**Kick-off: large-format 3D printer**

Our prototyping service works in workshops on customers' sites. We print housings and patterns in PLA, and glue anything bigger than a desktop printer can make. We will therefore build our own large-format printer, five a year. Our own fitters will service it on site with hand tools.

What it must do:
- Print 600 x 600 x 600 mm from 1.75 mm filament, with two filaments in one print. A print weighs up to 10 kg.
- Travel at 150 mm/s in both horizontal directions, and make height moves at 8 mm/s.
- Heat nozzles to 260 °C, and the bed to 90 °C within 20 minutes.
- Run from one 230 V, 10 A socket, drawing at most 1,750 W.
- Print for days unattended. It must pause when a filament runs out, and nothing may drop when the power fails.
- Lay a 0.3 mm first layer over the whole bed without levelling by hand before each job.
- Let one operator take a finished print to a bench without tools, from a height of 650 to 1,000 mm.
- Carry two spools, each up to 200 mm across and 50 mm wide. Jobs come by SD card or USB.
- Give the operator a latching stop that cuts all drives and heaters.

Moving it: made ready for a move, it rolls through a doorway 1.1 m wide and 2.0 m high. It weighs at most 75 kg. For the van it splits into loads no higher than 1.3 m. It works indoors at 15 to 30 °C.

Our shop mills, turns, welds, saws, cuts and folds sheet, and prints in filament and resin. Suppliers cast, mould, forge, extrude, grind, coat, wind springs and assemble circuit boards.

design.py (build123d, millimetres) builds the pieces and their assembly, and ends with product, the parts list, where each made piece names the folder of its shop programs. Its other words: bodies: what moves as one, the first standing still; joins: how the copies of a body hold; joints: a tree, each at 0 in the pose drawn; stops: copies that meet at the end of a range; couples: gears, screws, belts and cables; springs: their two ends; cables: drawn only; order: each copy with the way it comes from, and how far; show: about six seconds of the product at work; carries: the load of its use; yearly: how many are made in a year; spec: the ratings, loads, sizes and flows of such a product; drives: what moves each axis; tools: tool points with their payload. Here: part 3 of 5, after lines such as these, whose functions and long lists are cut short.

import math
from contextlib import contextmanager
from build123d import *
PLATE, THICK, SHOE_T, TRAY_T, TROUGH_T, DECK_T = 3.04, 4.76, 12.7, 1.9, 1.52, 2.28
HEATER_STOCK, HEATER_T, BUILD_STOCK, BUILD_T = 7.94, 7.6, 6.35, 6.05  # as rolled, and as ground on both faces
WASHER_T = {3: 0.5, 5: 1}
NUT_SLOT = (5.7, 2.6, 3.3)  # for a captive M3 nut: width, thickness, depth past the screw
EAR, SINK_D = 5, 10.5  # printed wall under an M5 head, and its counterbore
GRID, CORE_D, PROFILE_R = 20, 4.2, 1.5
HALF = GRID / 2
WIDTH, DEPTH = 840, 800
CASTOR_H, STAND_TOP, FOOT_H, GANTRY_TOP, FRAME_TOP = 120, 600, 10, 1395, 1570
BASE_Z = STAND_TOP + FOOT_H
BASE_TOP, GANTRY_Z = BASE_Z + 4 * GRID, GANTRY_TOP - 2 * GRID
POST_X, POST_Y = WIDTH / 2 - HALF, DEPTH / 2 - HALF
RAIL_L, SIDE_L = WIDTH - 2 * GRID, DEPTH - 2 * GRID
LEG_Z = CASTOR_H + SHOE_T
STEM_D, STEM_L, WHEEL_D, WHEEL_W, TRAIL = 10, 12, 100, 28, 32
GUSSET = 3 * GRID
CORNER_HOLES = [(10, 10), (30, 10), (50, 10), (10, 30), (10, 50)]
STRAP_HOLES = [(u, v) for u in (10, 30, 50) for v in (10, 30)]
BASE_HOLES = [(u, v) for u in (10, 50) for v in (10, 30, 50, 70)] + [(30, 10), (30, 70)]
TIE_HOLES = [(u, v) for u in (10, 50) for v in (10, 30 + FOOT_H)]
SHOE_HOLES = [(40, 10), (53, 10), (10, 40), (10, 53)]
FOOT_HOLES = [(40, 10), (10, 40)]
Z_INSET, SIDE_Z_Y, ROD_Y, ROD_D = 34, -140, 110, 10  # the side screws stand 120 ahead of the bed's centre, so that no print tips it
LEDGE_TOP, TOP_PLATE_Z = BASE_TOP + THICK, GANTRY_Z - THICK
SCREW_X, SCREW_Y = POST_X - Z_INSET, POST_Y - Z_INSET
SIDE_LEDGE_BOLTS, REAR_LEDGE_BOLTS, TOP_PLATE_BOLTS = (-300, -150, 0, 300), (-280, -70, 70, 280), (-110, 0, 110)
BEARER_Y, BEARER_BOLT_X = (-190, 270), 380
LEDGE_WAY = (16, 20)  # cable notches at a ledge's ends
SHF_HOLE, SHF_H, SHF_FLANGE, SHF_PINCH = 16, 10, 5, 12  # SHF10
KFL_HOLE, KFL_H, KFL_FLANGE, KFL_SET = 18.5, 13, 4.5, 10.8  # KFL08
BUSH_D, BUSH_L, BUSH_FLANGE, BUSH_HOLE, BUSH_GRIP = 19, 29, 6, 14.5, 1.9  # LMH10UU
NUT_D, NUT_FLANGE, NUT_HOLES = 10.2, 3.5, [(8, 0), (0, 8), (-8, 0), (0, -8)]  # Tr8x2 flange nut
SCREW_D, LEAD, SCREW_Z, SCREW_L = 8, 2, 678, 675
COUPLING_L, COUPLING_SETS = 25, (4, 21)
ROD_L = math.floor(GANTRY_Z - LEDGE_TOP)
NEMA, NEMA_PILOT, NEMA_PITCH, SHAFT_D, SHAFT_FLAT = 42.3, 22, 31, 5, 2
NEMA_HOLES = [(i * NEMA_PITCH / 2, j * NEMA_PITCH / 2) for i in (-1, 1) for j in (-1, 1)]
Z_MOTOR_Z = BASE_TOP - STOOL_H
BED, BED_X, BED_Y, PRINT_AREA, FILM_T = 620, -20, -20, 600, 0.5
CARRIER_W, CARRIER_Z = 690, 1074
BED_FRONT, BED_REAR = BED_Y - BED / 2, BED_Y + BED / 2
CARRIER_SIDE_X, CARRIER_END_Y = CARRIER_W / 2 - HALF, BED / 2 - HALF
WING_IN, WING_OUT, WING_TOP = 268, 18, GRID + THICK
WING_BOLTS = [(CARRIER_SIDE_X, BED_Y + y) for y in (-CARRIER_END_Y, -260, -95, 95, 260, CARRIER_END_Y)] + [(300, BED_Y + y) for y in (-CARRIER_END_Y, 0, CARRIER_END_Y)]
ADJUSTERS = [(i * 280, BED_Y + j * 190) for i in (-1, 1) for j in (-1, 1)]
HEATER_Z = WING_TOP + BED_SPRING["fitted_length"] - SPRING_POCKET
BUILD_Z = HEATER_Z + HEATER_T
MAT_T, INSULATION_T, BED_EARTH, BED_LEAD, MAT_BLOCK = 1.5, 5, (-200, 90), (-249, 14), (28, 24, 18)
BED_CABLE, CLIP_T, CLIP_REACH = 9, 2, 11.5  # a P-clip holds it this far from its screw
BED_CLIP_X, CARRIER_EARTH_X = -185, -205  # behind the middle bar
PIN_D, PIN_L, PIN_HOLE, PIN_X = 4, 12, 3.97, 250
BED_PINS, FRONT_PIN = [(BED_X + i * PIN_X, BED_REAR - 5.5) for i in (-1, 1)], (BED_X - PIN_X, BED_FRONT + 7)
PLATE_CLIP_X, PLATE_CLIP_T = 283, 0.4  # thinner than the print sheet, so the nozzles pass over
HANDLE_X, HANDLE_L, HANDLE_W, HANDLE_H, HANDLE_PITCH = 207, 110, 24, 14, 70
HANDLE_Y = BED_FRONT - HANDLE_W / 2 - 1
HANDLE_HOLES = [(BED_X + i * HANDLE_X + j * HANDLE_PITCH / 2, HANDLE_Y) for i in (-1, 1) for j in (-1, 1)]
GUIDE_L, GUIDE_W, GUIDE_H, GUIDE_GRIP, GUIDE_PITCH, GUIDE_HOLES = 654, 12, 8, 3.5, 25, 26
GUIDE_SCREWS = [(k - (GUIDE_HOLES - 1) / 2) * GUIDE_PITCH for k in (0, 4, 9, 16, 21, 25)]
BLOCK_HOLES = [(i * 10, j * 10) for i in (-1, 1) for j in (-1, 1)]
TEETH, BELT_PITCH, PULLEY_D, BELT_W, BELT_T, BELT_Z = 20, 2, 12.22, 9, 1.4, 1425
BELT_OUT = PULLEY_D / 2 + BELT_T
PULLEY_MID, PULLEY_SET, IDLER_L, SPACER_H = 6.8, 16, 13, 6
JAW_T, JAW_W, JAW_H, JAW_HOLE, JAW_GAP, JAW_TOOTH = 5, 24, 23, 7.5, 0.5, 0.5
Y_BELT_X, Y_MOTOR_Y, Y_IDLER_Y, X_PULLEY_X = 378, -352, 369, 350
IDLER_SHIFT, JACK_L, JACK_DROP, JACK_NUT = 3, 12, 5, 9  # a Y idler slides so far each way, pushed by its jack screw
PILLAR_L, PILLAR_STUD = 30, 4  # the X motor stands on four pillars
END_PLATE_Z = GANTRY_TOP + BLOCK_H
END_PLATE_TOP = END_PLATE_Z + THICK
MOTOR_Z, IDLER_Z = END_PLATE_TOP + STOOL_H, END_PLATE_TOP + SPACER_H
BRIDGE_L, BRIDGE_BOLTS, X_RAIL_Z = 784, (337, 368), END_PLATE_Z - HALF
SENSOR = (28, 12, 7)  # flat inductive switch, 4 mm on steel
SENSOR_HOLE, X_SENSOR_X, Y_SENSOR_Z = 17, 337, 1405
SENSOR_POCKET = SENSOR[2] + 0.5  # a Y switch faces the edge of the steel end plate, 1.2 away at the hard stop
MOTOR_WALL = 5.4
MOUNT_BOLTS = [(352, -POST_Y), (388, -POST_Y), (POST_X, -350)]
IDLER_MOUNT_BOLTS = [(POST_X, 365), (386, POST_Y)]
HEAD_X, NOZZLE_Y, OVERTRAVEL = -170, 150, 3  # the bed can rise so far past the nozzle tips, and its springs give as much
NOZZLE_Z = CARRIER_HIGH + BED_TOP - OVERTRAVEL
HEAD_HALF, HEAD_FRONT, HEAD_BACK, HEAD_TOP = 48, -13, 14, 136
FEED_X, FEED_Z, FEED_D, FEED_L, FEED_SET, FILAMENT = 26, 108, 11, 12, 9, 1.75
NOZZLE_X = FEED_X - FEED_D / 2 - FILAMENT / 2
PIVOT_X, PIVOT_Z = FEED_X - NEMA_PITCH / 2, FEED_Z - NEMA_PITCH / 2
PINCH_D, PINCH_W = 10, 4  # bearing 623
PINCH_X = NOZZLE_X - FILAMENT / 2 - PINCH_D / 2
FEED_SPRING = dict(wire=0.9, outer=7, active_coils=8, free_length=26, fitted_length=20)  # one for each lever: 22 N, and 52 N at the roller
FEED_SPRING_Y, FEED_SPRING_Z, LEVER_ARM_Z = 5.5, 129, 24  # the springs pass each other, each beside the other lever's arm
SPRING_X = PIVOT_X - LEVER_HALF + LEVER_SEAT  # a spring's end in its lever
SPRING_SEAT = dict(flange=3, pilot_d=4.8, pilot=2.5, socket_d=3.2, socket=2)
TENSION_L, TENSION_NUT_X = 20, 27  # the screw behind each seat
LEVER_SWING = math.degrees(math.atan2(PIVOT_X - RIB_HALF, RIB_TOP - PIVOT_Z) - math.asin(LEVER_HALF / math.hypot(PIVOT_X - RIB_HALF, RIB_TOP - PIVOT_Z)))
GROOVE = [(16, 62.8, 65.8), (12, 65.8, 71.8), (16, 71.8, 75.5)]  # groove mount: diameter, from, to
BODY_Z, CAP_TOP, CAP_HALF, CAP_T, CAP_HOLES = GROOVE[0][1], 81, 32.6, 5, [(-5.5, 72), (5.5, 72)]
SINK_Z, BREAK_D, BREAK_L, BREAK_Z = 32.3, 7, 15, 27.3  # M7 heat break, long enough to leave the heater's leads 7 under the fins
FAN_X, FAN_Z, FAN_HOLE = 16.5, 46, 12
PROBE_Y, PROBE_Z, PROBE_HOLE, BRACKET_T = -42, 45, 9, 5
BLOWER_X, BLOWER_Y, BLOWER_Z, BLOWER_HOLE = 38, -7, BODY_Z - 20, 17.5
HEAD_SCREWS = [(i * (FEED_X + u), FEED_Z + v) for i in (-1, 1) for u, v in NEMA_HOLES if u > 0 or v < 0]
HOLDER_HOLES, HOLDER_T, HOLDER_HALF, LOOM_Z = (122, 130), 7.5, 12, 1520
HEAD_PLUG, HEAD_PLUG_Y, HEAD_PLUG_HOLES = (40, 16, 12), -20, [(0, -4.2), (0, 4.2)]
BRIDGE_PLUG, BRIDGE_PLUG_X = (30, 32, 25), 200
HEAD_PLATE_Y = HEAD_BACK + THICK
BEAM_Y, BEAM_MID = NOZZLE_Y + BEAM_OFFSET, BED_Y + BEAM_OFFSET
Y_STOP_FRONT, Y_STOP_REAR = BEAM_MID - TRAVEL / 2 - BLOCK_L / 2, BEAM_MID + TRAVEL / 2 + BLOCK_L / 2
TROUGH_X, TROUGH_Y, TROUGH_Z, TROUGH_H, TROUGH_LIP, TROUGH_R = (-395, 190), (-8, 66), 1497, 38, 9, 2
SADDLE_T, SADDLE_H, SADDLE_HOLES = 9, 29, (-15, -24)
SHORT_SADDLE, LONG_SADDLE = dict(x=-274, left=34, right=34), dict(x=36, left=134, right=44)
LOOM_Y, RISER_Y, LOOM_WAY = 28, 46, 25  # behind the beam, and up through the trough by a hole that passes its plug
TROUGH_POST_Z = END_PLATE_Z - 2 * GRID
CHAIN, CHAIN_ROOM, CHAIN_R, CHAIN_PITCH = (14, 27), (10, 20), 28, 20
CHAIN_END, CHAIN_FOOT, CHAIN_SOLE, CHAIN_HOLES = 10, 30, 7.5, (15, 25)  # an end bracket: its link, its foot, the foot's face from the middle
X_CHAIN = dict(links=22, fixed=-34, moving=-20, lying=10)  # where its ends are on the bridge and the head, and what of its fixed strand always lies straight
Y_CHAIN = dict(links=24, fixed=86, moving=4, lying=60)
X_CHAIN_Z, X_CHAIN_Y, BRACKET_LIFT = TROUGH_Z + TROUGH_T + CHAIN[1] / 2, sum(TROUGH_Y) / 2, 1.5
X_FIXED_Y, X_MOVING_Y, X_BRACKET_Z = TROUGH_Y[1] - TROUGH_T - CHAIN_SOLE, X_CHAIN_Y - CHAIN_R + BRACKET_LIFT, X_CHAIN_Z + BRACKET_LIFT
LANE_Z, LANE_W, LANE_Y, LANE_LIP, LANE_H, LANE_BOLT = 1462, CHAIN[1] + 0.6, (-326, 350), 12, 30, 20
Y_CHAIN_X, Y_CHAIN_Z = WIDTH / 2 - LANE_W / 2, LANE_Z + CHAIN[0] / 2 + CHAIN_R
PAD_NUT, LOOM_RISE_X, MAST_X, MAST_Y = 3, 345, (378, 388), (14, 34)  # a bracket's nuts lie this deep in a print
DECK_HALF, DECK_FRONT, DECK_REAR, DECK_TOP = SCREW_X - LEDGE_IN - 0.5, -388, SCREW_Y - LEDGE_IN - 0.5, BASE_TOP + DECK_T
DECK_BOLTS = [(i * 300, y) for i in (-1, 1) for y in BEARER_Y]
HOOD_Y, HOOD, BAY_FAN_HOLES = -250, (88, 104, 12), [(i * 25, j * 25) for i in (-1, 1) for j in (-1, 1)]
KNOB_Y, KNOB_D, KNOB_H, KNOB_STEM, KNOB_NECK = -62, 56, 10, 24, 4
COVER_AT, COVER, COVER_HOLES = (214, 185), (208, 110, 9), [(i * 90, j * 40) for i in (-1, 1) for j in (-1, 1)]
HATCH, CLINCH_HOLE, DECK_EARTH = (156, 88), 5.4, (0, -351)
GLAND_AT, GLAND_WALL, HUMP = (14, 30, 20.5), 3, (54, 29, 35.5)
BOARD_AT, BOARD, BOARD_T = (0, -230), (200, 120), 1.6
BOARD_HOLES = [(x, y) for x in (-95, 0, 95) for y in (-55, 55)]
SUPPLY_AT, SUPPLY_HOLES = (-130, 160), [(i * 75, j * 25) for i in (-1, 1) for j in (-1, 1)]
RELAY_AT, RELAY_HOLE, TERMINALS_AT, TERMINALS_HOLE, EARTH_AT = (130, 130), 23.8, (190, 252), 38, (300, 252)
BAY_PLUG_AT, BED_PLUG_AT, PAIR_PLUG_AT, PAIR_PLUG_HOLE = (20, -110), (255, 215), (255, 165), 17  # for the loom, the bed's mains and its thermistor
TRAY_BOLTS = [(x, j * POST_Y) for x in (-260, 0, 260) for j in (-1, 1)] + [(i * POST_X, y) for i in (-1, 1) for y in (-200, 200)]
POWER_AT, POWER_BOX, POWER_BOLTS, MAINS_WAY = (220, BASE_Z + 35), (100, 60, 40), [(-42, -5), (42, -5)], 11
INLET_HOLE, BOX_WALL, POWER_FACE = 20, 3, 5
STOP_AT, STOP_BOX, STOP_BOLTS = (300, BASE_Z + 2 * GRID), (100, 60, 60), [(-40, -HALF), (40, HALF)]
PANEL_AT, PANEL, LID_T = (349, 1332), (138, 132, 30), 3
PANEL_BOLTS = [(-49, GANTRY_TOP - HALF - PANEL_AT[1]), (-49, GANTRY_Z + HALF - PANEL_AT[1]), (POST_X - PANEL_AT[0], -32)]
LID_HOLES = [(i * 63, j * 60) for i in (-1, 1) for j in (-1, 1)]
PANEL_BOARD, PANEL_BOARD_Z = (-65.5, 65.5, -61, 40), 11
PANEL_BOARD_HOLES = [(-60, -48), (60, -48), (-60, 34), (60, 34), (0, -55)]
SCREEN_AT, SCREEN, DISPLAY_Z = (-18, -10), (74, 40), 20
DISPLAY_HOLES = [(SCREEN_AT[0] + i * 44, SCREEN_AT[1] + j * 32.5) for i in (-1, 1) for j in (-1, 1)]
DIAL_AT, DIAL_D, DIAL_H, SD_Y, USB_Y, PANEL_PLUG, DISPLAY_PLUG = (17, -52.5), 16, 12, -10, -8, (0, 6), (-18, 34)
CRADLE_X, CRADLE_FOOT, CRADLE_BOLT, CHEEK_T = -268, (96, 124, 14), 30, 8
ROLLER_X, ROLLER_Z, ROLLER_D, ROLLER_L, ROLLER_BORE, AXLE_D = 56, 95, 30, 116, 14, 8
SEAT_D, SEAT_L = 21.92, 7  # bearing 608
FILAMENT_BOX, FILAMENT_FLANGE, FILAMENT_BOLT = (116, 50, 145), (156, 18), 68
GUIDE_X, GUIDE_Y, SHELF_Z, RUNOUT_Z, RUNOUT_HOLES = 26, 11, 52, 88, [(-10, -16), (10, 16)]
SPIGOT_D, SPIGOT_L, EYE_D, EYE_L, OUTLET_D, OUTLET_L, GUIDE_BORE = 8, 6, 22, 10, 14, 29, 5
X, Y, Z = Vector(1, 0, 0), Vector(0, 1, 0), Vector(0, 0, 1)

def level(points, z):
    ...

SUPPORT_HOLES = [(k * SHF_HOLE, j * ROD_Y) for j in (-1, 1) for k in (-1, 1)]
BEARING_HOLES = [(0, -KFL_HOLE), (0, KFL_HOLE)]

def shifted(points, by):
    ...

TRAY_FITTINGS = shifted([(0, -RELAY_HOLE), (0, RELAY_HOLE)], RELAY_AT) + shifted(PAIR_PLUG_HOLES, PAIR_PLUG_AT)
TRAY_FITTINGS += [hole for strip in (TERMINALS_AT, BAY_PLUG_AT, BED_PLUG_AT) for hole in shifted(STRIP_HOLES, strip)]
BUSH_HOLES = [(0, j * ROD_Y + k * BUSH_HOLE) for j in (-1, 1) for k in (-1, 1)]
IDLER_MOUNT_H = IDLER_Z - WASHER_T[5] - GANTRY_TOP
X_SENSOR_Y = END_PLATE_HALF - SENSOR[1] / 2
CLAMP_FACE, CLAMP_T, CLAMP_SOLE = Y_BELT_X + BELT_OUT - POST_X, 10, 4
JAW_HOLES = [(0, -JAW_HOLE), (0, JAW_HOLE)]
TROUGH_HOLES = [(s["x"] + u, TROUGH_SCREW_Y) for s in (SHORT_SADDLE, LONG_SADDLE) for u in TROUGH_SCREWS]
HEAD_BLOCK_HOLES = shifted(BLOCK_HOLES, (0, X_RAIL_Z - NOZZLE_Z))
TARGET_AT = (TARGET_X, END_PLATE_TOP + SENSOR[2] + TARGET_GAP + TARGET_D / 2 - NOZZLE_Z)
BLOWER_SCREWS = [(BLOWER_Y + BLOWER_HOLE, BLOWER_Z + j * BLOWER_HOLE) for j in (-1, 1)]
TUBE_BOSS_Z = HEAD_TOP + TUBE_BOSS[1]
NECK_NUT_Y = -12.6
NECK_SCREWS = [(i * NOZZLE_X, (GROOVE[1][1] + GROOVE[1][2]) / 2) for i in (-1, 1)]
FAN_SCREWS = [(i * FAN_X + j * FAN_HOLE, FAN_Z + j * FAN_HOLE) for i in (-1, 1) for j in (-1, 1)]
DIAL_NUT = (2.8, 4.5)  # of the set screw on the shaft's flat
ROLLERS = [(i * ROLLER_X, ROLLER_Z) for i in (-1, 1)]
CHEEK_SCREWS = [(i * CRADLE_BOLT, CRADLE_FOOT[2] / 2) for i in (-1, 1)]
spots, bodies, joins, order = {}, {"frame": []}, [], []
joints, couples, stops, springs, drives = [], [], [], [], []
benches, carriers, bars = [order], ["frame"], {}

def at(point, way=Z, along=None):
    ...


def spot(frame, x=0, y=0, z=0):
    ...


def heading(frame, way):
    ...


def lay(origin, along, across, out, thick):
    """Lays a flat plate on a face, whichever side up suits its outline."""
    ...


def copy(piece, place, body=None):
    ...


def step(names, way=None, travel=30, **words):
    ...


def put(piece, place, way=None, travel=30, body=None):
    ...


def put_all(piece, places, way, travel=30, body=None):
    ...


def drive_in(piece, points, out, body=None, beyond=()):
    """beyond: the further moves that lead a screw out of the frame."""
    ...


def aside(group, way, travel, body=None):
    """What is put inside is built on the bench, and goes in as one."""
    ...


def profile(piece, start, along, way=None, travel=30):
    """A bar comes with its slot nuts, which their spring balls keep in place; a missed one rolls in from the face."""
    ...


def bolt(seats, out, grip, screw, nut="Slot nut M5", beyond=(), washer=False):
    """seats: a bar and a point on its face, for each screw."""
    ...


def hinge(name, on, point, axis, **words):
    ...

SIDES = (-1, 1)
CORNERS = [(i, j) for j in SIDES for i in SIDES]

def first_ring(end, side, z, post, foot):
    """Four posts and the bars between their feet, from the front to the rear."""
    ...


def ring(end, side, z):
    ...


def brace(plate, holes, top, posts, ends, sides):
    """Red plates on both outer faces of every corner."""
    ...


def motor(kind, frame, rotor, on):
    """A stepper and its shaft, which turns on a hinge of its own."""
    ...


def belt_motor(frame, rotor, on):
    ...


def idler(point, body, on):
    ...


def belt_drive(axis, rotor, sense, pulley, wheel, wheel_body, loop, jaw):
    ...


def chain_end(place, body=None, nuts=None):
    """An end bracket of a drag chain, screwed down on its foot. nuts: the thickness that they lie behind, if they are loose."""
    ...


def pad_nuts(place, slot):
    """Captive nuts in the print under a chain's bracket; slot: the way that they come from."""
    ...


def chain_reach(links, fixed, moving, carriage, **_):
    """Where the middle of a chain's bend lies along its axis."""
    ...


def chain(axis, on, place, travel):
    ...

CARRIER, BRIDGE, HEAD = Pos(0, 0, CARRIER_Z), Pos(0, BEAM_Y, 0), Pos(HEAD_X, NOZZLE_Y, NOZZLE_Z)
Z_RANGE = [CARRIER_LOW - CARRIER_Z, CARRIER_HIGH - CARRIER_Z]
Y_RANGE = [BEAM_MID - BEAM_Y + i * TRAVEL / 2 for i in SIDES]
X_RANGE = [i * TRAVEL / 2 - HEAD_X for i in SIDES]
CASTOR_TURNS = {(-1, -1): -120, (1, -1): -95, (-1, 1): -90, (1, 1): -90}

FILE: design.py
with aside("trolley", None, 0):
    legs, low_ends, low_sides = first_ring(("Beam", "Beam"), "Side beam", LEG_Z + GRID, "Leg", LEG_Z)
    brace("Strap plate", STRAP_HOLES, LEG_Z + 2 * GRID, legs, low_ends, low_sides)
    cross_beam = profile("Beam", (-RAIL_L / 2, 0, LEG_Z + GRID), X, Z, 50)
    for i in SIDES:
        corner = Vector(i * WIDTH / 2, -HALF, LEG_Z)
        put("Corner plate", lay(corner, -i * X, Y, -Z, PLATE), -Z)
        bolt([(low_sides[i] if u < GRID else cross_beam, corner - i * X * u + Y * v) for u, v in CORNER_HOLES], -Z, PLATE, "Screw M5x8")
    stand_ends, stand_sides = ring("Rail", "Side rail", STAND_TOP - HALF)
    brace("Corner plate", CORNER_HOLES, STAND_TOP, legs, stand_ends, stand_sides)
    for k, (i, j) in enumerate(CORNERS, 1):
        shoe = at((i * WIDTH / 2, j * DEPTH / 2, LEG_Z), -Z, -j * Y if i == j else -i * X)
        put("Castor shoe", shoe, -Z)
        points = [spot(shoe, u, v) for u, v in SHOE_HOLES]
        bolt([(low_sides[i] if abs(p.X) > POST_X - 1 else low_ends[j], p) for p in points], -Z, SHOE_T, "Screw M5x18")
        swivel = Pos(i * POST_X, j * POST_Y, CASTOR_H) * Rot(0, 0, CASTOR_TURNS[i, j])
        axle = swivel * Pos(TRAIL, 0, WHEEL_D / 2 - CASTOR_H) * Rot(90, 0, 0)
        castor = [copy("Castor head", swivel), copy("Castor fork", swivel, f"swivel {k}"), copy("Castor wheel", axle, f"wheel {k}")]
        step(castor, -Z, STEM_L + 2)
        hinge(f"swivel {k}", "frame", swivel.position, Z, holds_by=castor[:2])
        hinge(f"wheel {k}", f"swivel {k}", axle.position, heading(axle, Z), holds_by=castor[1:])

# Base, with the electrics on its tray
TRAY_Z = BASE_Z - TRAY_T
BOARD_Z = TRAY_Z + 8
with aside("base", Z, 40):
    posts, base_ends, base_sides = first_ring(("Base front", "Base rear"), "Base side", BASE_Z + 2 * GRID, "Post", BASE_Z)
    brace("Base plate", BASE_HOLES, BASE_TOP, posts, base_ends, base_sides)
    for i, j in CORNERS:
        foot = at((i * WIDTH / 2, j * DEPTH / 2, BASE_Z), -Z, -j * Y if i == j else -i * X)
        put("Foot", foot, -Z)
        points = [spot(foot, u, v) for u, v in FOOT_HOLES]
        bolt([(base_sides[i] if abs(p.X) > POST_X - 1 else base_ends[j], p) for p in points], -Z, EAR, "Screw M5x10")
    with aside("tray", -Z, 50):
        tray = put("Tray", Pos(0, 0, TRAY_Z))
        standoffs = put_all("Standoff", [Pos(x, y, TRAY_Z) for x, y in shifted(BOARD_HOLES, BOARD_AT)], -Z, 10)
        joins += [[name, tray, "press"] for name in standoffs]
        put("Main board", Pos(*BOARD_AT, BOARD_Z), Z)
        drive_in("Screw M3x6", level(shifted(BOARD_HOLES, BOARD_AT), BOARD_Z + BOARD_T), Z)
        put("Power supply", Pos(*SUPPLY_AT, BASE_Z), Z)
        drive_in("Screw M4x6", level(shifted(SUPPLY_HOLES, SUPPLY_AT), TRAY_Z), -Z)
        put("Bed relay", Pos(*RELAY_AT, BASE_Z), Z)
        put("Mains terminals", Pos(*TERMINALS_AT, BASE_Z), Z)
        put("Bay connector", Pos(*BAY_PLUG_AT, BASE_Z), Z)
        put("Bed connector", Pos(*BED_PLUG_AT, BASE_Z), Z)
        put("Thermistor connector", Pos(*PAIR_PLUG_AT, BASE_Z), Z)
        put("Earth tag", Pos(*EARTH_AT, BASE_Z), Z)
        put("Toothed washer M4", Pos(*EARTH_AT, BASE_Z + 0.8), Z)
        put_all("Nut M4", [Pos(x, y, BASE_Z + 3) for x, y in TRAY_FITTINGS] + [Pos(*EARTH_AT, BASE_Z + 1.3)], Z)
        drive_in("Screw M4x10", level(TRAY_FITTINGS + [EARTH_AT], TRAY_Z), -Z)
    bolt([(base_sides[x / POST_X] if abs(x) == POST_X else base_ends[y / POST_Y], (x, y, BASE_Z)) for x, y in TRAY_BOLTS], -Z, TRAY_T, "Screw M5x8", "Earthing nut M5", washer=True)
for i in SIDES:
    corner = Vector(i * WIDTH / 2, -GUSSET / 2, STAND_TOP - GRID)
    put("Tie plate", lay(corner, Y, Z, i * X, PLATE), i * X)
    bolt([(stand_sides[i] if v < GRID else base_sides[i], corner + Y * u + Z * v) for u, v in TIE_HOLES], i * X, PLATE, "Screw M5x8")

POWER = at((POWER_AT[0], DEPTH / 2, POWER_AT[1]), Y, -X)
joins.append([put("Grommet", at((POWER_AT[0], DEPTH / 2 - GRID, BASE_Z + 2 * GRID), Y), Y), base_ends[1], "press"])
with aside("power box", Y, 30):
    put("Power box", POWER)
    put("Mains inlet", POWER * Pos(0, 0, POWER_BOX[2]), Y)
    drive_in("Tapping screw 2.9x9.5", [spot(POWER, 0, j * INLET_HOLE, POWER_BOX[2] + 2.5) for j in SIDES], Y)
bolt([(base_ends[1], spot(POWER, u, v)) for u, v in POWER_BOLTS], Y, EAR, "Screw M5x10")

# Z stations: ledges with their motors
STATIONS = {"left": at((-SCREW_X, SIDE_Z_Y, 0), Z, -X), "right": at((SCREW_X, SIDE_Z_Y, 0), Z, X), "rear": at((0, SCREW_Y, 0), Z, Y)}
STATION_SIDE = {"left": -1, "right": 1}
bearers = [profile("Rail", (-RAIL_L / 2, y, BASE_TOP - HALF), X, Z) for y in BEARER_Y]
supports, bearing_seats, z_motors = {}, {}, []


def supports_on(seat, side):
    """Two rod supports and the screw's bearing, on one face of a plate."""
    up = heading(seat, Z)
    names = put_all("Rod support", [seat * Pos(0, j * ROD_Y, 0) * Rot(0, 0, 90) for j in SIDES], up)
    drive_in("Screw M5x10", [spot(seat, u, v, SHF_FLANGE) for u, v in SUPPORT_HOLES], up)
    step([copy("Flange bearing", seat), copy("Bearing ring", seat, f"{side} screw")], up)
    drive_in("Screw M4x10", [spot(seat, u, v, KFL_FLANGE) for u, v in BEARING_HOLES], up)
    supports.setdefault(side, []).append(names)
    bearing_seats.setdefault(side, []).append(seat)


for side, station in STATIONS.items():
    out, i = heading(station, X), STATION_SIDE.get(side)
    with aside(f"{side} ledge", Z, 100):
        face = station * Pos(0, 0, Z_MOTOR_Z) * Rot(0, 0, 180)
        z_motors.append(motor("Z", face, f"{side} screw", "frame"))
        hub = face * Pos(0, 0, SCREW_Z - 13.5 - Z_MOTOR_Z)
        put("Coupling", hub, Z, 20, f"{side} screw")
        drive_in("Set screw M3x4", [spot(hub, SHAFT_FLAT + 4, 0, COUPLING_SETS[0])], -out, f"{side} screw")
        put("Motor stool", face, Z, 40)
        ledge_plate = put("Side ledge" if i else "Rear ledge", lay(spot(station, z=BASE_TOP), out, Y if i else -X, Z, THICK), Z)
        drive_in("Cap screw M3x40", [spot(station, u, v, LEDGE_TOP) for u, v in NEMA_HOLES], Z)
        supports_on(station * Pos(0, 0, LEDGE_TOP), side)
        for j in SIDES if i else ():
            notch = at((i * (RAIL_L / 2 - LEDGE_WAY[0]), j * (SIDE_L / 2 - LEDGE_WAY[1]), BASE_TOP), Z, i * X if i == j else j * Y)
            joins.append([copy("Edge grommet", notch), ledge_plate, "glue"])
            step(joins[-1][:1], path=[Vector(i * 4.2, j * 4.2), Z * 20])
    if i:
        seats = [(base_sides[i], (i * POST_X, y, BASE_TOP)) for y in SIDE_LEDGE_BOLTS] + [(bar, (i * BEARER_BOLT_X, y, BASE_TOP)) for bar, y in zip(bearers, BEARER_Y)]
    else:
        seats = [(base_ends[1], (x, POST_Y, BASE_TOP)) for x in REAR_LEDGE_BOLTS]
    bolt(seats, Z, THICK, "Screw M5x10")

# Gantry beams, set level on four gauge bars that stand on the base beams, and the top plates under them
gantry_ends, gantry_sides = ring("Beam", "Side beam", GANTRY_TOP - GRID)
brace("Strap plate", STRAP_HOLES, GANTRY_TOP, posts, gantry_ends, gantry_sides)
for side, station in STATIONS.items():
    with aside(f"{side} top plate", -Z, 30):
        put("Top plate", station * Pos(0, 0, TOP_PLATE_Z))
        supports_on(station * Pos(0, 0, TOP_PLATE_Z) * Rot(180, 0, 0), side)
    bolt([(gantry_sides.get(STATION_SIDE.get(side), gantry_ends[1]), spot(station, Z_INSET, y, GANTRY_Z)) for y in TOP_PLATE_BOLTS], -Z, THICK, "Screw M5x10")

# Bed carrier
bushings, lead_nuts = {}, {}

with aside("carrier", Z, 100, "bed"):
    middle, top = CARRIER_Z + HALF, CARRIER_Z + GRID
    cross = {0: profile("Carrier middle", (GRID - CARRIER_W / 2, BED_Y, middle), X)}
    rims = {i: profile("Carrier side", (i * CARRIER_SIDE_X, BED_Y - BED / 2 + GRID, middle), Y, i * X) for i in SIDES}
    cross |= {j * CARRIER_END_Y: profile("Carrier end", (-CARRIER_W / 2, BED_Y + j * CARRIER_END_Y, middle), X, j * Y) for j in SIDES}
    for j in SIDES:
        drive_in("Screw M5x30", [(i * CARRIER_SIDE_X, BED_Y + j * BED / 2, middle) for i in SIDES], j * Y)
    for side, station in STATIONS.items():
        i = STATION_SIDE.get(side)
        put("Side wing" if i else "Rear wing", lay(spot(station, z=top), heading(station, X), Y if i else -X, Z, THICK), Z)
        seats = [(cross.get(y - BED_Y, rims[i]), (i * x, y, top)) for x, y in WING_BOLTS] if i else [(cross[CARRIER_END_Y], (x, BED_Y + CARRIER_END_Y, top)) for x in TOP_PLATE_BOLTS]
        bolt(seats, Z, THICK, "Screw M5x10", "Earthing nut M5")
        bushings[side] = put_all("Ball bushing", [station * Pos(0, j * ROD_Y, top + THICK) for j in SIDES], Z)
        drive_in("Cap screw M4x6", [spot(station, u, v, top + THICK + BUSH_GRIP) for u, v in BUSH_HOLES], Z)
        lead_nuts[side] = put("Lead nut", station * Pos(0, 0, top), -Z)
        drive_in("Cap screw M3x8", [spot(station, u, v, top - NUT_FLANGE) for u, v in NUT_HOLES], -Z)
    BED_CLIP, CARRIER_EARTH = [at((x, BED_Y + HALF, middle), Y, -X) for x in (BED_CLIP_X, CARRIER_EARTH_X)]
    put("P clip", BED_CLIP, Y)
    bolt([(cross[0], BED_CLIP.position)], Y, CLIP_T, "Screw M5x8", washer=True)
    put("Earth tag", CARRIER_EARTH, Y)
    put("Toothed washer M4", CARRIER_EARTH * Pos(0, 0, 0.8), Y)
    bolt([(cross[0], CARRIER_EARTH.position)], Y, 1.3, "Screw M4x6", "Earthing nut M4")
benches[-1][-1] = {"put": ["@carrier"], "path": [Y * -DEPTH]}

for side, station in STATIONS.items():
    inward, body = -heading(station, X), f"{side} screw"
    rods = put_all("Guide rod", [station * Pos(0, j * ROD_Y, LEDGE_TOP) for j in SIDES], Z, ROD_L + 10)
    for seat, pair, mates in zip(bearing_seats[side], supports[side], (rods, rods[::-1])):
        drive_in("Cap screw M3x10", [spot(seat, -5, j * ROD_Y - SHF_PINCH, SHF_H / 2) for j in SIDES], inward, beyond=[inward * 50, heading(seat, Z) * 100, Y * -DEPTH])
        joins += [[a, b, "clamp"] for a, b in zip(pair, mates)]
    screw = put("Lead screw", station * Pos(0, 0, SCREW_Z), Z, SCREW_L + 10, body)
    drive_in("Set screw M3x4", [spot(station, -SCREW_D / 2 - 4, 0, SCREW_Z - 13.5 + COUPLING_SETS[1])], inward, body, [inward * 40, Z * 100, Y * -DEPTH])
    drive_in("Set screw M3x3", [spot(seat, -SCREW_D / 2 - 3, 0, KFL_SET) for seat in bearing_seats[side]], inward, body, [inward * 40, Y * -DEPTH])
    couples.append({"follows": body, "drive": "z", "ratio": -360 / LEAD, "between": [screw, lead_nuts[side]]})
stops += [{"joint": "z", "at": end, "between": [bushings["right"][k], supports["right"][k][0]]} for k, end in enumerate(Z_RANGE)]

# Deck
with aside("deck", None, 0):
    deck = put("Deck", Pos(0, 0, BASE_TOP))
    clinched = put_all("Clinch nut", [at((x, y, BASE_TOP), -Z) for x, y in shifted(COVER_HOLES, COVER_AT)], -Z, 10)
    joins += [[name, deck, "press"] for name in clinched]
    put("Earth tag", Pos(*DECK_EARTH, BASE_TOP - 0.8), -Z)
    put("Toothed washer M4", Pos(*DECK_EARTH, BASE_TOP - 1.3), -Z)
    put("Nut M4", Pos(*DECK_EARTH, BASE_TOP - 1.3 - 3.2), -Z)
    drive_in("Screw M4x8", level([DECK_EARTH], DECK_TOP), Z)
    put("Fan hood", Pos(0, HOOD_Y, DECK_TOP), Z)
    put("Bay fan", Pos(0, HOOD_Y, BASE_TOP - 10), -Z)
    drive_in("Tapping screw 3.5x19", level(shifted(BAY_FAN_HOLES, (0, HOOD_Y)), BASE_TOP - 10), -Z)
    put("Deck knob", Pos(0, KNOB_Y, DECK_TOP), Z)
    put("Washer M5", Pos(0, KNOB_Y, BASE_TOP - 1), -Z)
    drive_in("Screw M5x12", [(0, KNOB_Y, BASE_TOP - 1)], -Z)
benches[-1][-1] = {"put": ["@deck"], "path": [Z * 60, Y * -DEPTH]}
bolt([(bearers[BEARER_Y.index(y)], (x, y, BASE_TOP)) for x, y in DECK_BOLTS], Z, DECK_T, "Screw M5x6", beyond=[Z * 60, Y * -DEPTH])

# Heated bed
carriers.append("bed")
put_all("Bed spring", [CARRIER * Pos(x, y, WING_TOP) for x, y in ADJUSTERS], Z)
with aside("heater", Z, 400):
    heater_plate = put("Heater plate", CARRIER * Pos(0, 0, HEATER_Z))
    joins += [[pin, heater_plate, "press"] for pin in put_all("Pin 4x12", [CARRIER * Pos(x, y, HEATER_Z) for x, y in BED_PINS], Z)]  # down to the anvil, flush below
    put("Earth tag", CARRIER * Pos(*BED_EARTH, HEATER_Z - 0.8), -Z)
    put("Toothed washer M3", CARRIER * Pos(*BED_EARTH, HEATER_Z - 1.3), -Z)
    put("Nut M3", CARRIER * Pos(*BED_EARTH, HEATER_Z - 1.3 - 2.4), -Z)
    drive_in("Flat screw M3x16", [spot(CARRIER, *BED_EARTH, BUILD_Z)], Z)
    mat = put("Heater mat", CARRIER * Pos(0, 0, HEATER_Z - MAT_T), -Z)
    insulation = put("Insulation", CARRIER * Pos(0, 0, HEATER_Z - MAT_T - INSULATION_T), -Z)
    joins += [[mat, heater_plate, "glue"], [insulation, mat, "glue"]]
drive_in("Flat screw M3x35", [spot(CARRIER, x, y, BUILD_Z) for x, y in ADJUSTERS], Z)
step([copy("Knurled nut M3", at(spot(CARRIER, x, y, GRID), -Z)) for x, y in ADJUSTERS], path=[Z * -60, Y * -DEPTH])
with aside("build plate", None, 0):
    build_plate = put("Build plate", CARRIER * Pos(0, 0, BUILD_Z))
    joins.append([put("Pin 4x12", CARRIER * Pos(*FRONT_PIN, BUILD_Z + BUILD_T - PIN_L), -Z), build_plate, "press"])  # flush on top
    joins.append([put("Print film", CARRIER * Pos(0, 0, BUILD_Z + BUILD_T), Z), build_plate, "glue"])
    put_all("Handle", [CARRIER * Pos(BED_X + i * HANDLE_X, HANDLE_Y, BUILD_Z) for i in SIDES], -Z)
    drive_in("Screw M4x20", [spot(CARRIER, x, y, BUILD_Z - HANDLE_H) for x, y in HANDLE_HOLES], -Z)
benches[-1][-1] = {"put": ["@build plate"], "path": [Y * -DEPTH]}
joins.append([build_plate, heater_plate, "rests"])
clips = put_all("Plate clip", [CARRIER * Pos(BED_X + i * PLATE_CLIP_X, BED_FRONT, HEATER_Z) for i in SIDES], -Y, 15)
joins += [[name, plate, "clamp"] for name in clips for plate in (heater_plate, build_plate)]
carriers.pop()

# The cover hangs on the bed's cable; it closes the hatch once the two plugs are in
COVER_PLACE = Pos(*COVER_AT, DECK_TOP)
with aside("cable cover", None, 0):
    put("Cable cover", COVER_PLACE)
    put("Gland nut", at(spot(COVER_PLACE, *GLAND_AT) + X * GLAND_WALL, X, Z), -Z, 40)
    put("Gland", at(spot(COVER_PLACE, *GLAND_AT), -X), -X, 10)
benches[-1][-1] = {"put": ["@cable cover"], "path": [Z * 60, Y * -DEPTH]}
drive_in("Screw M4x16", level(shifted(COVER_HOLES, COVER_AT), DECK_TOP + COVER[2]), Z, beyond=[Z * 60, Y * -DEPTH])

# Y guides, motors and idlers
y_parts = {}
for i, side in ((-1, "left"), (1, "right")):
    rail = at((i * POST_X, BEAM_MID, GANTRY_TOP), Z, Y)
    y_block = copy("Guide block", rail * Pos(BEAM_Y - BEAM_MID, 0, 0), "bridge")
    step([copy("Guide rail", rail), y_block], Z)
    bolt([(gantry_sides[i], spot(rail, u)) for u in GUIDE_SCREWS], Z, GUIDE_GRIP, "Cap screw M3x8", "Slot nut M3")
    with aside(f"{side} y motor", Z, 200):
        face = at((i * Y_BELT_X, Y_MOTOR_Y, MOTOR_Z), -Z, -X)
        y_motor, pulley = belt_motor(face, f"{side} y pulley", "frame")
        mount = put(f"{side.title()} motor mount", Pos(i * Y_BELT_X, Y_MOTOR_Y, GANTRY_TOP), -Z, 60)
        put_all("Washer M3", [face * Pos(u, v, MOTOR_WALL) for u, v in NEMA_HOLES], -Z, 10)
        drive_in("Cap screw M3x10", [spot(face, u, v, MOTOR_WALL + WASHER_T[3]) for u, v in NEMA_HOLES], -Z)
        switch = at((i * POST_X, Y_STOP_FRONT - SENSOR_POCKET, Y_SENSOR_Z), Y, Z)
        put("Home switch", switch, Y)
        drive_in("Tapping screw 2.9x13", [spot(switch, SENSOR_HOLE, 0, SENSOR[2])], Y)
    bolt([(gantry_sides[i] if x == POST_X else gantry_ends[-1], (i * x, y, GANTRY_TOP)) for x, y in MOUNT_BOLTS], Z, EAR, "Screw M5x10")
    with aside(f"{side} y idler", Z, 200):
        seat = Vector(i * Y_BELT_X, Y_IDLER_Y, GANTRY_TOP)
        idler_mount = put(f"{side.title()} idler mount", Pos(seat))
        jack = seat + Z * (IDLER_MOUNT_H - JACK_DROP)
        put("Nut M3", at(jack - Y * (JACK_NUT + NUT_SLOT[1]), Y, Z), Z, 15)
        put("Washer M5", Pos(seat + Z * IDLER_MOUNT_H), Z)
        wheel = idler(seat + Z * (IDLER_Z - GANTRY_TOP), f"{side} y idler", "frame")
        put("Washer M5", at(seat, -Z), -Z)
        put("Lock nut M5", at(seat - Z * WASHER_T[5], -Z), -Z)
        drive_in("Screw M5x45", [seat + Z * (IDLER_Z + IDLER_L + 1 - GANTRY_TOP)], Z)
        drive_in("Set screw M3x12", [jack - Y * (2.5 + JACK_L)], -Y)
    bolt([(gantry_sides[i] if x == POST_X else gantry_ends[1], (i * x, y, GANTRY_TOP)) for x, y in IDLER_MOUNT_BOLTS], Z, EAR, "Screw M5x10")
    y_parts[i] = dict(side=side, motor=y_motor, pulley=pulley, wheel=wheel)
    if i > 0:
        stops += [{"joint": "y", "at": end, "between": [y_block, piece]} for end, piece in zip(Y_RANGE, (mount, idler_mount))]

# Bridge and head
with aside("bridge", Z, 250, "bridge"):
    beam = profile("Bridge beam", (-BRIDGE_L / 2, BEAM_Y, END_PLATE_Z - GRID), X)
    end_plates = [put("Idler end plate", BRIDGE * Pos(0, 0, END_PLATE_Z) * Rot(0, 0, 180), Z), put("Motor end plate", BRIDGE * Pos(0, 0, END_PLATE_Z), Z)]
    bolt([(beam, (i * x, BEAM_Y, END_PLATE_Z)) for i in SIDES for x in BRIDGE_BOLTS], Z, THICK, "Screw M5x10")
    with aside("x motor", Z, 40):
        face = at((X_PULLEY_X, BEAM_Y, END_PLATE_TOP + PILLAR_L), -Z, -Y)
        x_motor, x_pulley = belt_motor(face, "x pulley", "bridge")
        put_all("Motor pillar", [face * Pos(u, v, 0) for u, v in NEMA_HOLES], -Z, 10)
    drive_in("Cap screw M3x10", [spot(face, u, v, PILLAR_L + THICK) for u, v in NEMA_HOLES], -Z)
    put("Spacer", BRIDGE * Pos(-X_PULLEY_X, 0, END_PLATE_TOP), Z)
    x_wheel = idler(Vector(-X_PULLEY_X, BEAM_Y, IDLER_Z), "x idler", "bridge")
    bolt([(beam, (-X_PULLEY_X, BEAM_Y, END_PLATE_Z))], Z, THICK + SPACER_H + IDLER_L + 1, "Screw M5x30")
    switch = at((-X_SENSOR_X, BEAM_Y - X_SENSOR_Y, END_PLATE_TOP), Z, -X)
    put("Home switch", switch, Z)
    drive_in("Screw M3x12", [spot(switch, SENSOR_HOLE, 0, SENSOR[2])], Z)
    rail = at((0, BEAM_Y - HALF, X_RAIL_Z), -Y, X)
    x_block = copy("Guide block", rail * Pos(HEAD_X, 0, 0), "head")
    step([copy("Guide rail", rail), x_block], -Y)
    bolt([(beam, spot(rail, u)) for u in GUIDE_SCREWS], -Y, GUIDE_GRIP, "Cap screw M3x8", "Slot nut M3")
    stops += [{"joint": "x", "at": end, "between": [x_block, plate]} for end, plate in zip(X_RANGE, end_plates)]

    BRIDGE_SOCKET = at((BRIDGE_PLUG_X, BEAM_Y + HALF, END_PLATE_Z - GRID), Y, -X)
    put("Bridge connector", BRIDGE_SOCKET, Y)
    bolt([(beam, spot(BRIDGE_SOCKET, 0, HALF))], Y, BRIDGE_PLUG[2], "Screw M5x30")
    for name, sizes in (("Short saddle", SHORT_SADDLE), ("Long saddle", LONG_SADDLE)):
        x = sizes["x"]
        put("Trough post", at((x, BEAM_Y + HALF + THICK, TROUGH_POST_Z), -Y, X), Y)
        bolt([(beam, (x, BEAM_Y + HALF, TROUGH_POST_Z + z)) for z in (HALF, 3 * HALF)], Y, THICK, "Screw M5x10")
        put(name, BRIDGE * Pos(x, 0, TROUGH_Z), Z)
        drive_in("Tapping screw 3.5x13", [(x, BEAM_Y + HALF + THICK, TROUGH_Z + z) for z in SADDLE_HOLES], Y)
    X_FIXED = BRIDGE * Pos(X_CHAIN["fixed"], X_FIXED_Y, X_BRACKET_Z)
    with aside("trough", Z, 30):
        trough = put("Trough", BRIDGE * Pos(0, 0, TROUGH_Z))
        joins += [[name, trough, "press"] for name in put_all("Stud", [at(spot(BRIDGE, x, y, TROUGH_Z + TROUGH_T), -Z) for x, y in TROUGH_HOLES], Z, 20)]
        joins.append([put("Trough grommet", BRIDGE * Pos(LONG_SADDLE["x"], RISER_Y, TROUGH_Z + TROUGH_T), Z), trough, "press"])
        chain_end(X_FIXED, nuts=TROUGH_T)
    put_all("Nut M4", [at(spot(BRIDGE, x, y, TROUGH_Z - SADDLE_T), -Z) for x, y in TROUGH_HOLES], -Z, 10)

    carriers.append("head")
    with aside("head plate", -Y, 30):
        head_plate = put("Head plate", at(spot(HEAD, y=HEAD_PLATE_Y), -Y, X))
        joins.append([put("Pin 6x16", at(spot(HEAD, TARGET_AT[0], HEAD_BACK, TARGET_AT[1]), Y), Y), head_plate, "press"])
    drive_in("Screw M3x8", [spot(HEAD, x, HEAD_BACK, z) for x, z in HEAD_BLOCK_HOLES], -Y)
    extruder = put("Extruder body", HEAD, -Y)
    feeds, pinches = {}, {}
    for k, i in enumerate(SIDES, 1):
        pivot = HEAD * Pos(i * PIVOT_X, 0, PIVOT_Z) * Rot(0, 0, 90 - 90 * i)
        roll = spot(HEAD, i * PINCH_X, 0, FEED_Z)
        put("Pivot sleeve", at(spot(HEAD, i * PIVOT_X, HEAD_FRONT, PIVOT_Z), Y), -Y)
        with aside(f"lever {k}", -Y, 30, f"lever {k}"):
            lever = put("Pinch lever", pivot)
            rings = [copy("Pinch inner ring", at(roll - Y * PINCH_W / 2, Y)), copy("Pinch roller", at(roll - Y * PINCH_W / 2, Y), f"roller {k}")]
            step(rings, i * X, 15)
            pin = put("Pin 3x20", at(roll - Y * 10, Y), -Y, 22)
        joins += [[pin, lever, "press"], [pin, rings[0], "press"]]
        hinge(f"lever {k}", "head", pivot.position, -i * Y, range=[0, LEVER_SWING])
        hinge(f"roller {k}", f"lever {k}", roll, Y)
        stops.append({"joint": f"lever {k}", "at": LEVER_SWING, "between": [lever, extruder]})
        pinches[k] = rings[1]
    for k, i in enumerate(SIDES, 1):
        line, flange = at(spot(HEAD, 0, i * FEED_SPRING_Y, FEED_SPRING_Z), i * X, Z), SPRING_X - FEED_SPRING["fitted_length"]
        seat = flange - SPRING_SEAT["flange"]
        put("Nut M3", line * Pos(0, 0, -TENSION_NUT_X - NUT_SLOT[1]), Z, 15)
        drive_in("Set screw M3x20", [spot(line, z=seat + SPRING_SEAT["socket"] - TENSION_L)], -i * X, beyond=[X * (-20 * i)])
        step([copy("Spring seat", line * Pos(0, 0, seat))], path=[X * (6 * i), Z * 30, Y * -60])
        spring = copy("Feed spring", line * Pos(0, 0, flange))
        step([spring], Z, 30)
        springs.append({"copy": spring, "from": ["head", spot(line, z=flange)], "to": [f"lever {k}", spot(line, z=SPRING_X)]})
    for k, i in enumerate(SIDES, 1):
        with aside(f"feed motor {k}", -Y, 30):
            face = at(spot(HEAD, i * FEED_X, HEAD_FRONT, FEED_Z), Y, -X)
            feeds[k] = motor("Feed", face, f"feed {k}", "head")
            hub = face * Pos(0, 0, -HEAD_FRONT - 3)
            put("Feed wheel", hub, Y, 15, f"feed {k}")
            drive_in("Set screw M3x3", [spot(hub, SHAFT_FLAT + 3, 0, FEED_SET)], -X, f"feed {k}")
    drive_in("Flat screw M3x35", [spot(HEAD, x, HEAD_PLATE_Y, z) for x, z in HEAD_SCREWS], Y)
    hot_ends = []
    for k, i in enumerate(SIDES, 1):
        with aside(f"hot end {k}", -Y, 40):
            put("Heat sink", HEAD * Pos(i * NOZZLE_X, 0, 0))
            put("Heat break", HEAD * Pos(i * NOZZLE_X, 0, 0), -Z, BREAK_L + 2)
            hot_ends.append(put("Hot end", HEAD * Pos(i * NOZZLE_X, 0, 0), -Z, 8))
            joins.append([put("Sock", HEAD * Pos(i * NOZZLE_X, 0, 0), -Z), hot_ends[-1], "snap"])  # stretched over the block
    with aside("hot end cap", -Y, 30):
        put("Hot end cap", HEAD)
        put_all("Nut M3", [at(spot(HEAD, x, NECK_NUT_Y, z), Y, Z) for x, z in NECK_SCREWS], Z, 20)
        put_all("Sink fan", [at(spot(HEAD, i * FAN_X, HEAD_FRONT - CAP_T, FAN_Z), -Y, X) for i in SIDES], -Y)
        drive_in("Tapping screw 2.9x16", [spot(HEAD, x, HEAD_FRONT - CAP_T - 10, z) for x, z in FAN_SCREWS], -Y)
    with aside("probe", -Y, 30):
        put("Probe bracket", HEAD)
        put("Probe", HEAD * Pos(0, PROBE_Y, PROBE_Z) * Rot(0, 0, 90), -Z)
        drive_in("Tapping screw 2.9x9.5", [spot(HEAD, i * PROBE_HOLE, PROBE_Y, PROBE_Z - 2.5) for i in SIDES], -Z)
    drive_in("Cap screw M3x40", [spot(HEAD, x, HEAD_FRONT - CAP_T - BRACKET_T, z) for x, z in CAP_HOLES], -Y)
    drive_in("Set screw M3x10", [spot(HEAD, x, -GROOVE[1][0] / 2 - 10, z) for x, z in NECK_SCREWS], -Y)
    for i in SIDES:
        put("Blower", HEAD * Pos(i * BLOWER_X, BLOWER_Y, BLOWER_Z) * Rot(0, 0, 90 - 90 * i), i * X)
        drive_in("Tapping screw 2.2x13", [spot(HEAD, i * (BLOWER_X + 8.5), y, z) for y, z in BLOWER_SCREWS], i * X)
    put_all("Tube coupling", [HEAD * Pos(i * NOZZLE_X, 0, TUBE_BOSS_Z) for i in SIDES], Z, 10)
    filaments = put_all("Filament", [HEAD * Pos(i * NOZZLE_X, 0, 53) for i in SIDES], Z, 110)
    stops += [{"joint": f"lever {k}", "at": 0, "between": [pinches[k], name]} for k, name in enumerate(filaments, 1)]
    X_MOVING = at((HEAD_X + X_CHAIN["moving"], BEAM_Y + X_MOVING_Y, X_BRACKET_Z), -Z, X)
    with aside("loom holder", Z, 60):
        put("Loom holder", HEAD)
        pad_nuts(X_MOVING, Z)
        chain_end(X_MOVING)
    drive_in("Screw M3x12", [spot(HEAD, 0, HEAD_PLATE_Y + HOLDER_T, z) for z in HOLDER_HOLES], Y)
    HEAD_SOCKET = at(spot(HEAD, 0, HEAD_PLUG_Y, LOOM_Z - NOZZLE_Z), -Y, X)
    put("Head connector", HEAD_SOCKET, -Y)
    drive_in("Tapping screw 2.9x19", [spot(HEAD_SOCKET, u, v, HEAD_PLUG[2]) for u, v in HEAD_PLUG_HOLES], -Y)
    put("X belt clamp", at((HEAD_X, NOZZLE_Y + HEAD_PLATE_Y, BELT_Z), Y, X), Y)
    x_belt = copy("X belt", BRIDGE * Pos(0, 0, BELT_Z), "bridge")
    step([x_belt], in_place="threaded")
    jaw = at((HEAD_X, BEAM_Y - BELT_OUT, BELT_Z), Y, X)
    x_jaw = copy("X belt jaw", jaw)
    step([x_jaw], path=[Y * 2, Z * 40])
    drive_in("Cap screw M3x25", [spot(jaw, 0, j * JAW_HOLE, JAW_T + BELT_T) for j in SIDES], Y)
    belt_drive("x", "x pulley", -1, x_pulley, x_wheel, "x idler", x_belt, x_jaw)
    carriers.pop()
    X_BEND = BRIDGE * Pos(chain_reach(**X_CHAIN, carriage=HEAD_X), X_CHAIN_Y, X_CHAIN_Z)
    chain("x", "bridge", X_BEND, X_RANGE)

Y_FIXED = at((Y_CHAIN_X, Y_CHAIN["fixed"], LANE_Z + CHAIN_SOLE), -X, Y)
Y_BEND = at((Y_CHAIN_X, chain_reach(**Y_CHAIN, carriage=BEAM_Y), Y_CHAIN_Z), -X, Y)
Y_MOVING = at((Y_CHAIN_X, BEAM_Y + Y_CHAIN["moving"], Y_CHAIN_Z + CHAIN_R), -X, Y)
for i, part in y_parts.items():
    seat = Pos(i * POST_X, BEAM_Y, END_PLATE_TOP) * Rot(0, 0, 90 - 90 * i)
    put(part["side"].title() + " belt clamp", seat, Z, 40, "bridge")
    drive_in("Cap screw M3x12", [spot(seat, u, v, CLAMP_SOLE) for u, v in BLOCK_HOLES[:2]], Z, "bridge")
    drive_in("Cap screw M3x8", [spot(seat, u, v) for u, v in BLOCK_HOLES[2:]], Z, "bridge")
    y_belt = copy("Y belt", at((i * Y_BELT_X, (Y_MOTOR_Y + Y_IDLER_Y) / 2, BELT_Z), Z, Y))
    step([y_belt], in_place="threaded")
    jaw = at((i * (Y_BELT_X + BELT_OUT), BEAM_Y, BELT_Z), -i * X, Y)
    y_jaw = copy("Y belt jaw", jaw, "bridge")
    step([y_jaw], path=[X * (-2 * i), Z * 30, Y * -100, Z * 200])
    drive_in("Tapping screw 2.9x16", [spot(jaw, u, v, -CLAMP_T) for u, v in JAW_HOLES], i * X, "bridge")
    belt_drive("y", f"{part['side']} y pulley", -i, part["pulley"], part["wheel"], f"{part['side']} y idler", y_belt, y_jaw)

# Y chain, and the clip that holds the loom on its way there
carriers.append("bridge")
pad_nuts(Y_MOVING, X)
chain_end(Y_MOVING)
carriers.pop()
LANE = at((WIDTH / 2, 0, LANE_Z - TROUGH_T), Z, -Y)
with aside("chain shelf", X, 50):
    put("Chain shelf", LANE)
    chain_end(Y_FIXED, nuts=TROUGH_T)
bolt([(posts[1, j], spot(LANE, -j * POST_Y, 0, LANE_BOLT)) for j in SIDES], X, TROUGH_T, "Screw M5x8", washer=True)
chain("y", "frame", Y_BEND, Y_RANGE)
LOOM_CLIP = at((LOOM_RISE_X + CLIP_REACH, SIDE_L / 2, GANTRY_TOP - HALF), -Y, Z)
put("P clip", LOOM_CLIP, -Y)
bolt([(gantry_ends[1], LOOM_CLIP.position)], -Y, CLIP_T, "Screw M5x8", washer=True)

# Top frame, spool cradle and filament box
top_ends, top_sides = ring("Rail", "Side rail", FRAME_TOP - HALF)
brace("Corner plate", CORNER_HOLES, FRAME_TOP, posts, top_ends, top_sides)
caps = put_all("End cap", [Pos(i * POST_X, j * POST_Y, FRAME_TOP) for i, j in CORNERS], Z, 10)
joins += [[name, posts[corner], "press"] for name, corner in zip(caps, CORNERS)]

CRADLE, half = Pos(CRADLE_X, POST_Y, FRAME_TOP), CRADLE_FOOT[1] / 2
put("Cradle foot", CRADLE, Z)
bolt([(top_ends[1], spot(CRADLE, i * CRADLE_BOLT)) for i in SIDES], Z, EAR, "Screw M5x10")
for j in SIDES:
    put("Cradle cheek", at(spot(CRADLE, y=j * (half + CHEEK_T)), -j * Y, j * X), j * Y)
    drive_in("Tapping screw 3.5x16", [spot(CRADLE, x, j * (half + CHEEK_T), z) for x, z in CHEEK_SCREWS], j * Y)
    for k, (x, z) in enumerate(ROLLERS if j < 0 else [], 1):
        with aside(f"spool roller {k}", Y, 20):
            line = at(spot(CRADLE, x, 0, z), Y)
            roller = put("Spool roller", line * Pos(0, 0, -ROLLER_L / 2), body=f"spool roller {k}")
            for way, place in ((-Y, line * Pos(0, 0, -ROLLER_L / 2)), (Y, line * Pos(0, 0, ROLLER_L / 2 - SEAT_L))):
                rings = [copy("Roller inner ring", place), copy("Roller outer ring", place, f"spool roller {k}")]
                step(rings, way, 10)
                joins.append([rings[1], roller, "press"])
            put("Roller axle", line * Pos(0, 0, -half), Y, 130)
        hinge(f"spool roller {k}", "frame", line.position, Y)
    drive_in("Screw M4x16", [spot(CRADLE, x, j * (half + CHEEK_T), z) for x, z in ROLLERS], j * Y)

FEEDER = Pos(0, POST_Y, FRAME_TOP)
filament_box = put("Filament box", FEEDER, Z)
bolt([(top_ends[1], spot(FEEDER, i * FILAMENT_BOLT)) for i in SIDES], Z, EAR, "Screw M5x10")
guides = put_all("Filament eye", [at(spot(FEEDER, i * GUIDE_X, GUIDE_Y, SHELF_Z), -Z) for i in SIDES], -Z, 8)
guides += put_all("Filament outlet", [FEEDER * Pos(i * GUIDE_X, GUIDE_Y, FILAMENT_BOX[2]) for i in SIDES], Z, 10)
joins += [[name, filament_box, "press"] for name in guides]

put_all("Tube coupling", [FEEDER * Pos(i * GUIDE_X, GUIDE_Y, FILAMENT_BOX[2] + OUTLET_L) for i in SIDES], Z, 10)
put_all("Runout switch", [at(spot(FEEDER, i * GUIDE_X, GUIDE_Y + 7, RUNOUT_Z), -Y, X) for i in SIDES], -Y, 50)
drive_in("Tapping screw 2.9x20", [spot(FEEDER, i * GUIDE_X + u, GUIDE_Y - 7, RUNOUT_Z + v) for i in SIDES for u, v in RUNOUT_HOLES], -Y)

# Ducts on the posts
for i, j in CORNERS:
    middle = (LEDGE_TOP + GANTRY_Z) / 2
    face, out, opening = ((i * RAIL_L / 2, -POST_Y, middle), -i * X, Y) if j < 0 else ((i * POST_X, SIDE_L / 2, middle), -Y, -i * X)
    joins.append([put("Loom duct" if i == j == 1 else "Post duct", at(face, opening.cross(out), opening), out, 6), posts[i, j], "snap"])

# Stop button, at the operator's right hand
STOPPER = at((STOP_AT[0], -DEPTH / 2, STOP_AT[1]), -Y, X)
joins.append([put("Grommet", at(spot(STOPPER, z=-GRID), -Y), -Y), base_ends[-1], "press"])
with aside("stop box", -Y, 30):
    put("Stop box", STOPPER)
    put("Stop contacts", STOPPER * Pos(0, 0, STOP_BOX[2] - BOX_WALL), Y, 60)
    put("Stop button", STOPPER * Pos(0, 0, STOP_BOX[2]), -Y, 15)
bolt([(base_ends[-1], spot(STOPPER, u, v)) for u, v in STOP_BOLTS], -Y, EAR, "Screw M5x10")

# Control box
CONTROL = at((PANEL_AT[0], -DEPTH / 2 - SPACER_H, PANEL_AT[1]), -Y, X)
put_all("Spacer", [CONTROL * Pos(u, v, -SPACER_H) for u, v in PANEL_BOLTS], -Y)
put("Control box", CONTROL, -Y)
bolt([(gantry_ends[-1] if v > 0 else posts[1, -1], spot(CONTROL, u, v, -SPACER_H)) for u, v in PANEL_BOLTS], -Y, SPACER_H + EAR, "Screw M5x16")
with aside("panel board", -Y, 40):
    panel_board = put("Panel board", CONTROL * Pos(0, 0, PANEL_BOARD_Z))
    seat = CONTROL * Pos(*DIAL_AT, PANEL_BOARD_Z + BOARD_T)
    encoder = [copy("Encoder", seat), copy("Encoder shaft", seat, "dial")]
    step(encoder, -Y)
drive_in("Tapping screw 2.9x9.5", [spot(CONTROL, u, v, PANEL_BOARD_Z + BOARD_T) for u, v in PANEL_BOARD_HOLES], -Y)
with aside("lid", -Y, 30):
    put("Control lid", CONTROL * Pos(0, 0, PANEL[2]))
    put("Display", CONTROL * Pos(*SCREEN_AT, DISPLAY_Z), Y)
    drive_in("Tapping screw 2.9x9.5", [spot(CONTROL, u, v, DISPLAY_Z) for u, v in DISPLAY_HOLES], Y)
drive_in("Black screw 2.9x13", [spot(CONTROL, u, v, PANEL[2] + LID_T) for u, v in LID_HOLES], -Y)
DIAL = CONTROL * Pos(*DIAL_AT, PANEL[2] + LID_T + 1)
with aside("dial", -Y, 15, "dial"):
    put("Dial", DIAL)
    put("Nut M3", at(spot(DIAL, DIAL_NUT[0] + 0.2, 0, DIAL_NUT[1]), X, Y), Y, 10)
drive_in("Set screw M3x6", [spot(DIAL, 1.5 + 6, 0, DIAL_NUT[1])], X, "dial")
joins.append([encoder[0], panel_board, "solder"])
hinge("dial", "frame", seat.position, -Y, holds_by=encoder)

# Set screws, castor stems and the metal threads of bridge and head go in with medium threadlocker;
# those in or through a printed piece take a dry-film lock that is safe for plastics instead

# Running torque 0.35 N m (holding 0.55) on a 20 tooth pulley; 0.3 (0.42) on Tr8x2 at a third efficiency; 0.2 (0.28) at the feeds
drives += [
    {"joint": "x", "by": x_motor, "rated": 55, "peak": 85, "speed": 150},
    {"joint": "y", "by": y_parts[1]["motor"], "rated": 110, "peak": 170, "speed": 150},
    {"joint": "z", "by": z_motors[1], "rated": 900, "peak": 1300, "speed": 8},
    *[{"joint": f"feed {k}", "by": pair, "rated": 0.2, "peak": 0.28, "speed": 420} for k, pair in feeds.items()],
]

# Supply rails
#   230 V, 10 A: C14 inlet with switch and fuse > terminals > sheathed flex along the tray > stop button > terminals >
#     power supply (1.8 A), and bed relay > bed connector > heater mat (6.1 A); wires 1 mm2
#   earth: inlet > terminals > power supply and its 24 V return, the tray's stud, the deck's stud, and bed connector > heater plate and carrier;
#     serrated nuts bite through the anodising of base beams and carrier
#   24 V, 14.6 A: power supply > main board, fused 10 A (8 A drawn), 2 x 1.5 mm2; the stop button cuts it, and with it every drive
#   5 V, 1 A: converter on the main board > controller, probe, run-out switches, panel; 3.3 V, 0.2 A: regulator on the panel board > SD card
# Motors, each on a DRV8825 (2.2 A peak) with a step line of its own, through a four-pole plug (3 A) and 4 x 0.25 mm2 or more
#   Z1, Z2, Z3 (1.5 A): leads in the bay; Y1, Y2 (1.7 A): front ducts, one coil of Y2 crossed, as it turns the other way; X (1.7 A), E1, E2 (1.3 A): loom
#   Each Y motor homes to its own switch, which squares the bridge; the probe levels the carrier on its three screws, and software limits Z from there
# Heaters and fans
#   hot ends (1.7 A each): HEAT1, HEAT2, loom; bed: BED > relay; both blowers: BLOWER, loom; sink fans: SINK_FAN, loom; bay fan: BAY_FAN
# Inputs, each on a pin of its own
#   T1, T2, PROBE, X_HOME: loom; Y_HOME, Y2_HOME: front ducts; RUNOUT, RUNOUT2 (with 5 V): left rear duct
#   T_BED: a pair with its own sheath and an earthed screen in the bed cable > thermistor connector, 28 from the nearest mains part
#   encoder, display, SD card and USB (with a TVS array at its socket): panel cable in the right front duct
# Plugs at the main board: JST PH for the 5 V sensors (probe, run-out switches, thermistors), JST XH for 24 V (home switches, motors, fans, relay)
# The steppers run open loop and have no brakes: the lead screws lock themselves.
cables = []
BEND, SHEATH, BOARD_TOP, BAY_Z = 3.6, "black rubber", BOARD_Z + BOARD_T, 652
MOTOR_LEAD, SENSOR_LEAD, FAN_LEAD, WIRE, PANEL_LEAD, POWER_LEAD, HEATER_LEAD = 4, 2.5, 1.3, 2.5, 5, 6.5, 1.5


def run(body, d, *corners):
    """Points and directions along straight runs, bent at the corners."""
    corners = [Vector(corner) for corner in corners]
    ways = [(b - a).normalized() for a, b in zip(corners, corners[1:])]
    spans = [(b - a).length for a, b in zip(corners, corners[1:])]
    turns = [0, *[math.radians(a.get_angle(b)) for a, b in zip(ways, ways[1:])], 0]
    needs = [BEND * d * math.tan(turn / 2) for turn in turns]
    shares = [min(1, span / (a + b + 1)) for span, a, b in zip(spans, needs, needs[1:])]
    points = [(corners[0], ways[0])]
    for k, (a, b) in enumerate(zip(ways, ways[1:]), 1):
        reach = needs[k] * min(shares[k - 1], shares[k])
        middle = [(corners[k] + (b - a).normalized() * reach * math.tan(turns[k] / 4), (a + b).normalized())] if turns[k] > 1 else []
        points += [(corners[k] - a * reach, a), *middle, (corners[k] + b * reach, b)]
    return [[body, point, way] for point, way in points + [(corners[-1], ways[-1])]]


def cable(d, through, finish=SHEATH):
    cables.append({"d": d, "finish": finish, "through": through})


def lead(d, *corners, body="frame", finish=SHEATH):
    cable(d, run(body, d, *corners), finish)


def fan_pair(across, *corners, body="frame"):
    for i, finish in zip(SIDES, ("red rubber", SHEATH)):
        lead(FAN_LEAD, *[Vector(corner) + across * i * FAN_LEAD / 2 for corner in corners], body=body, finish=finish)
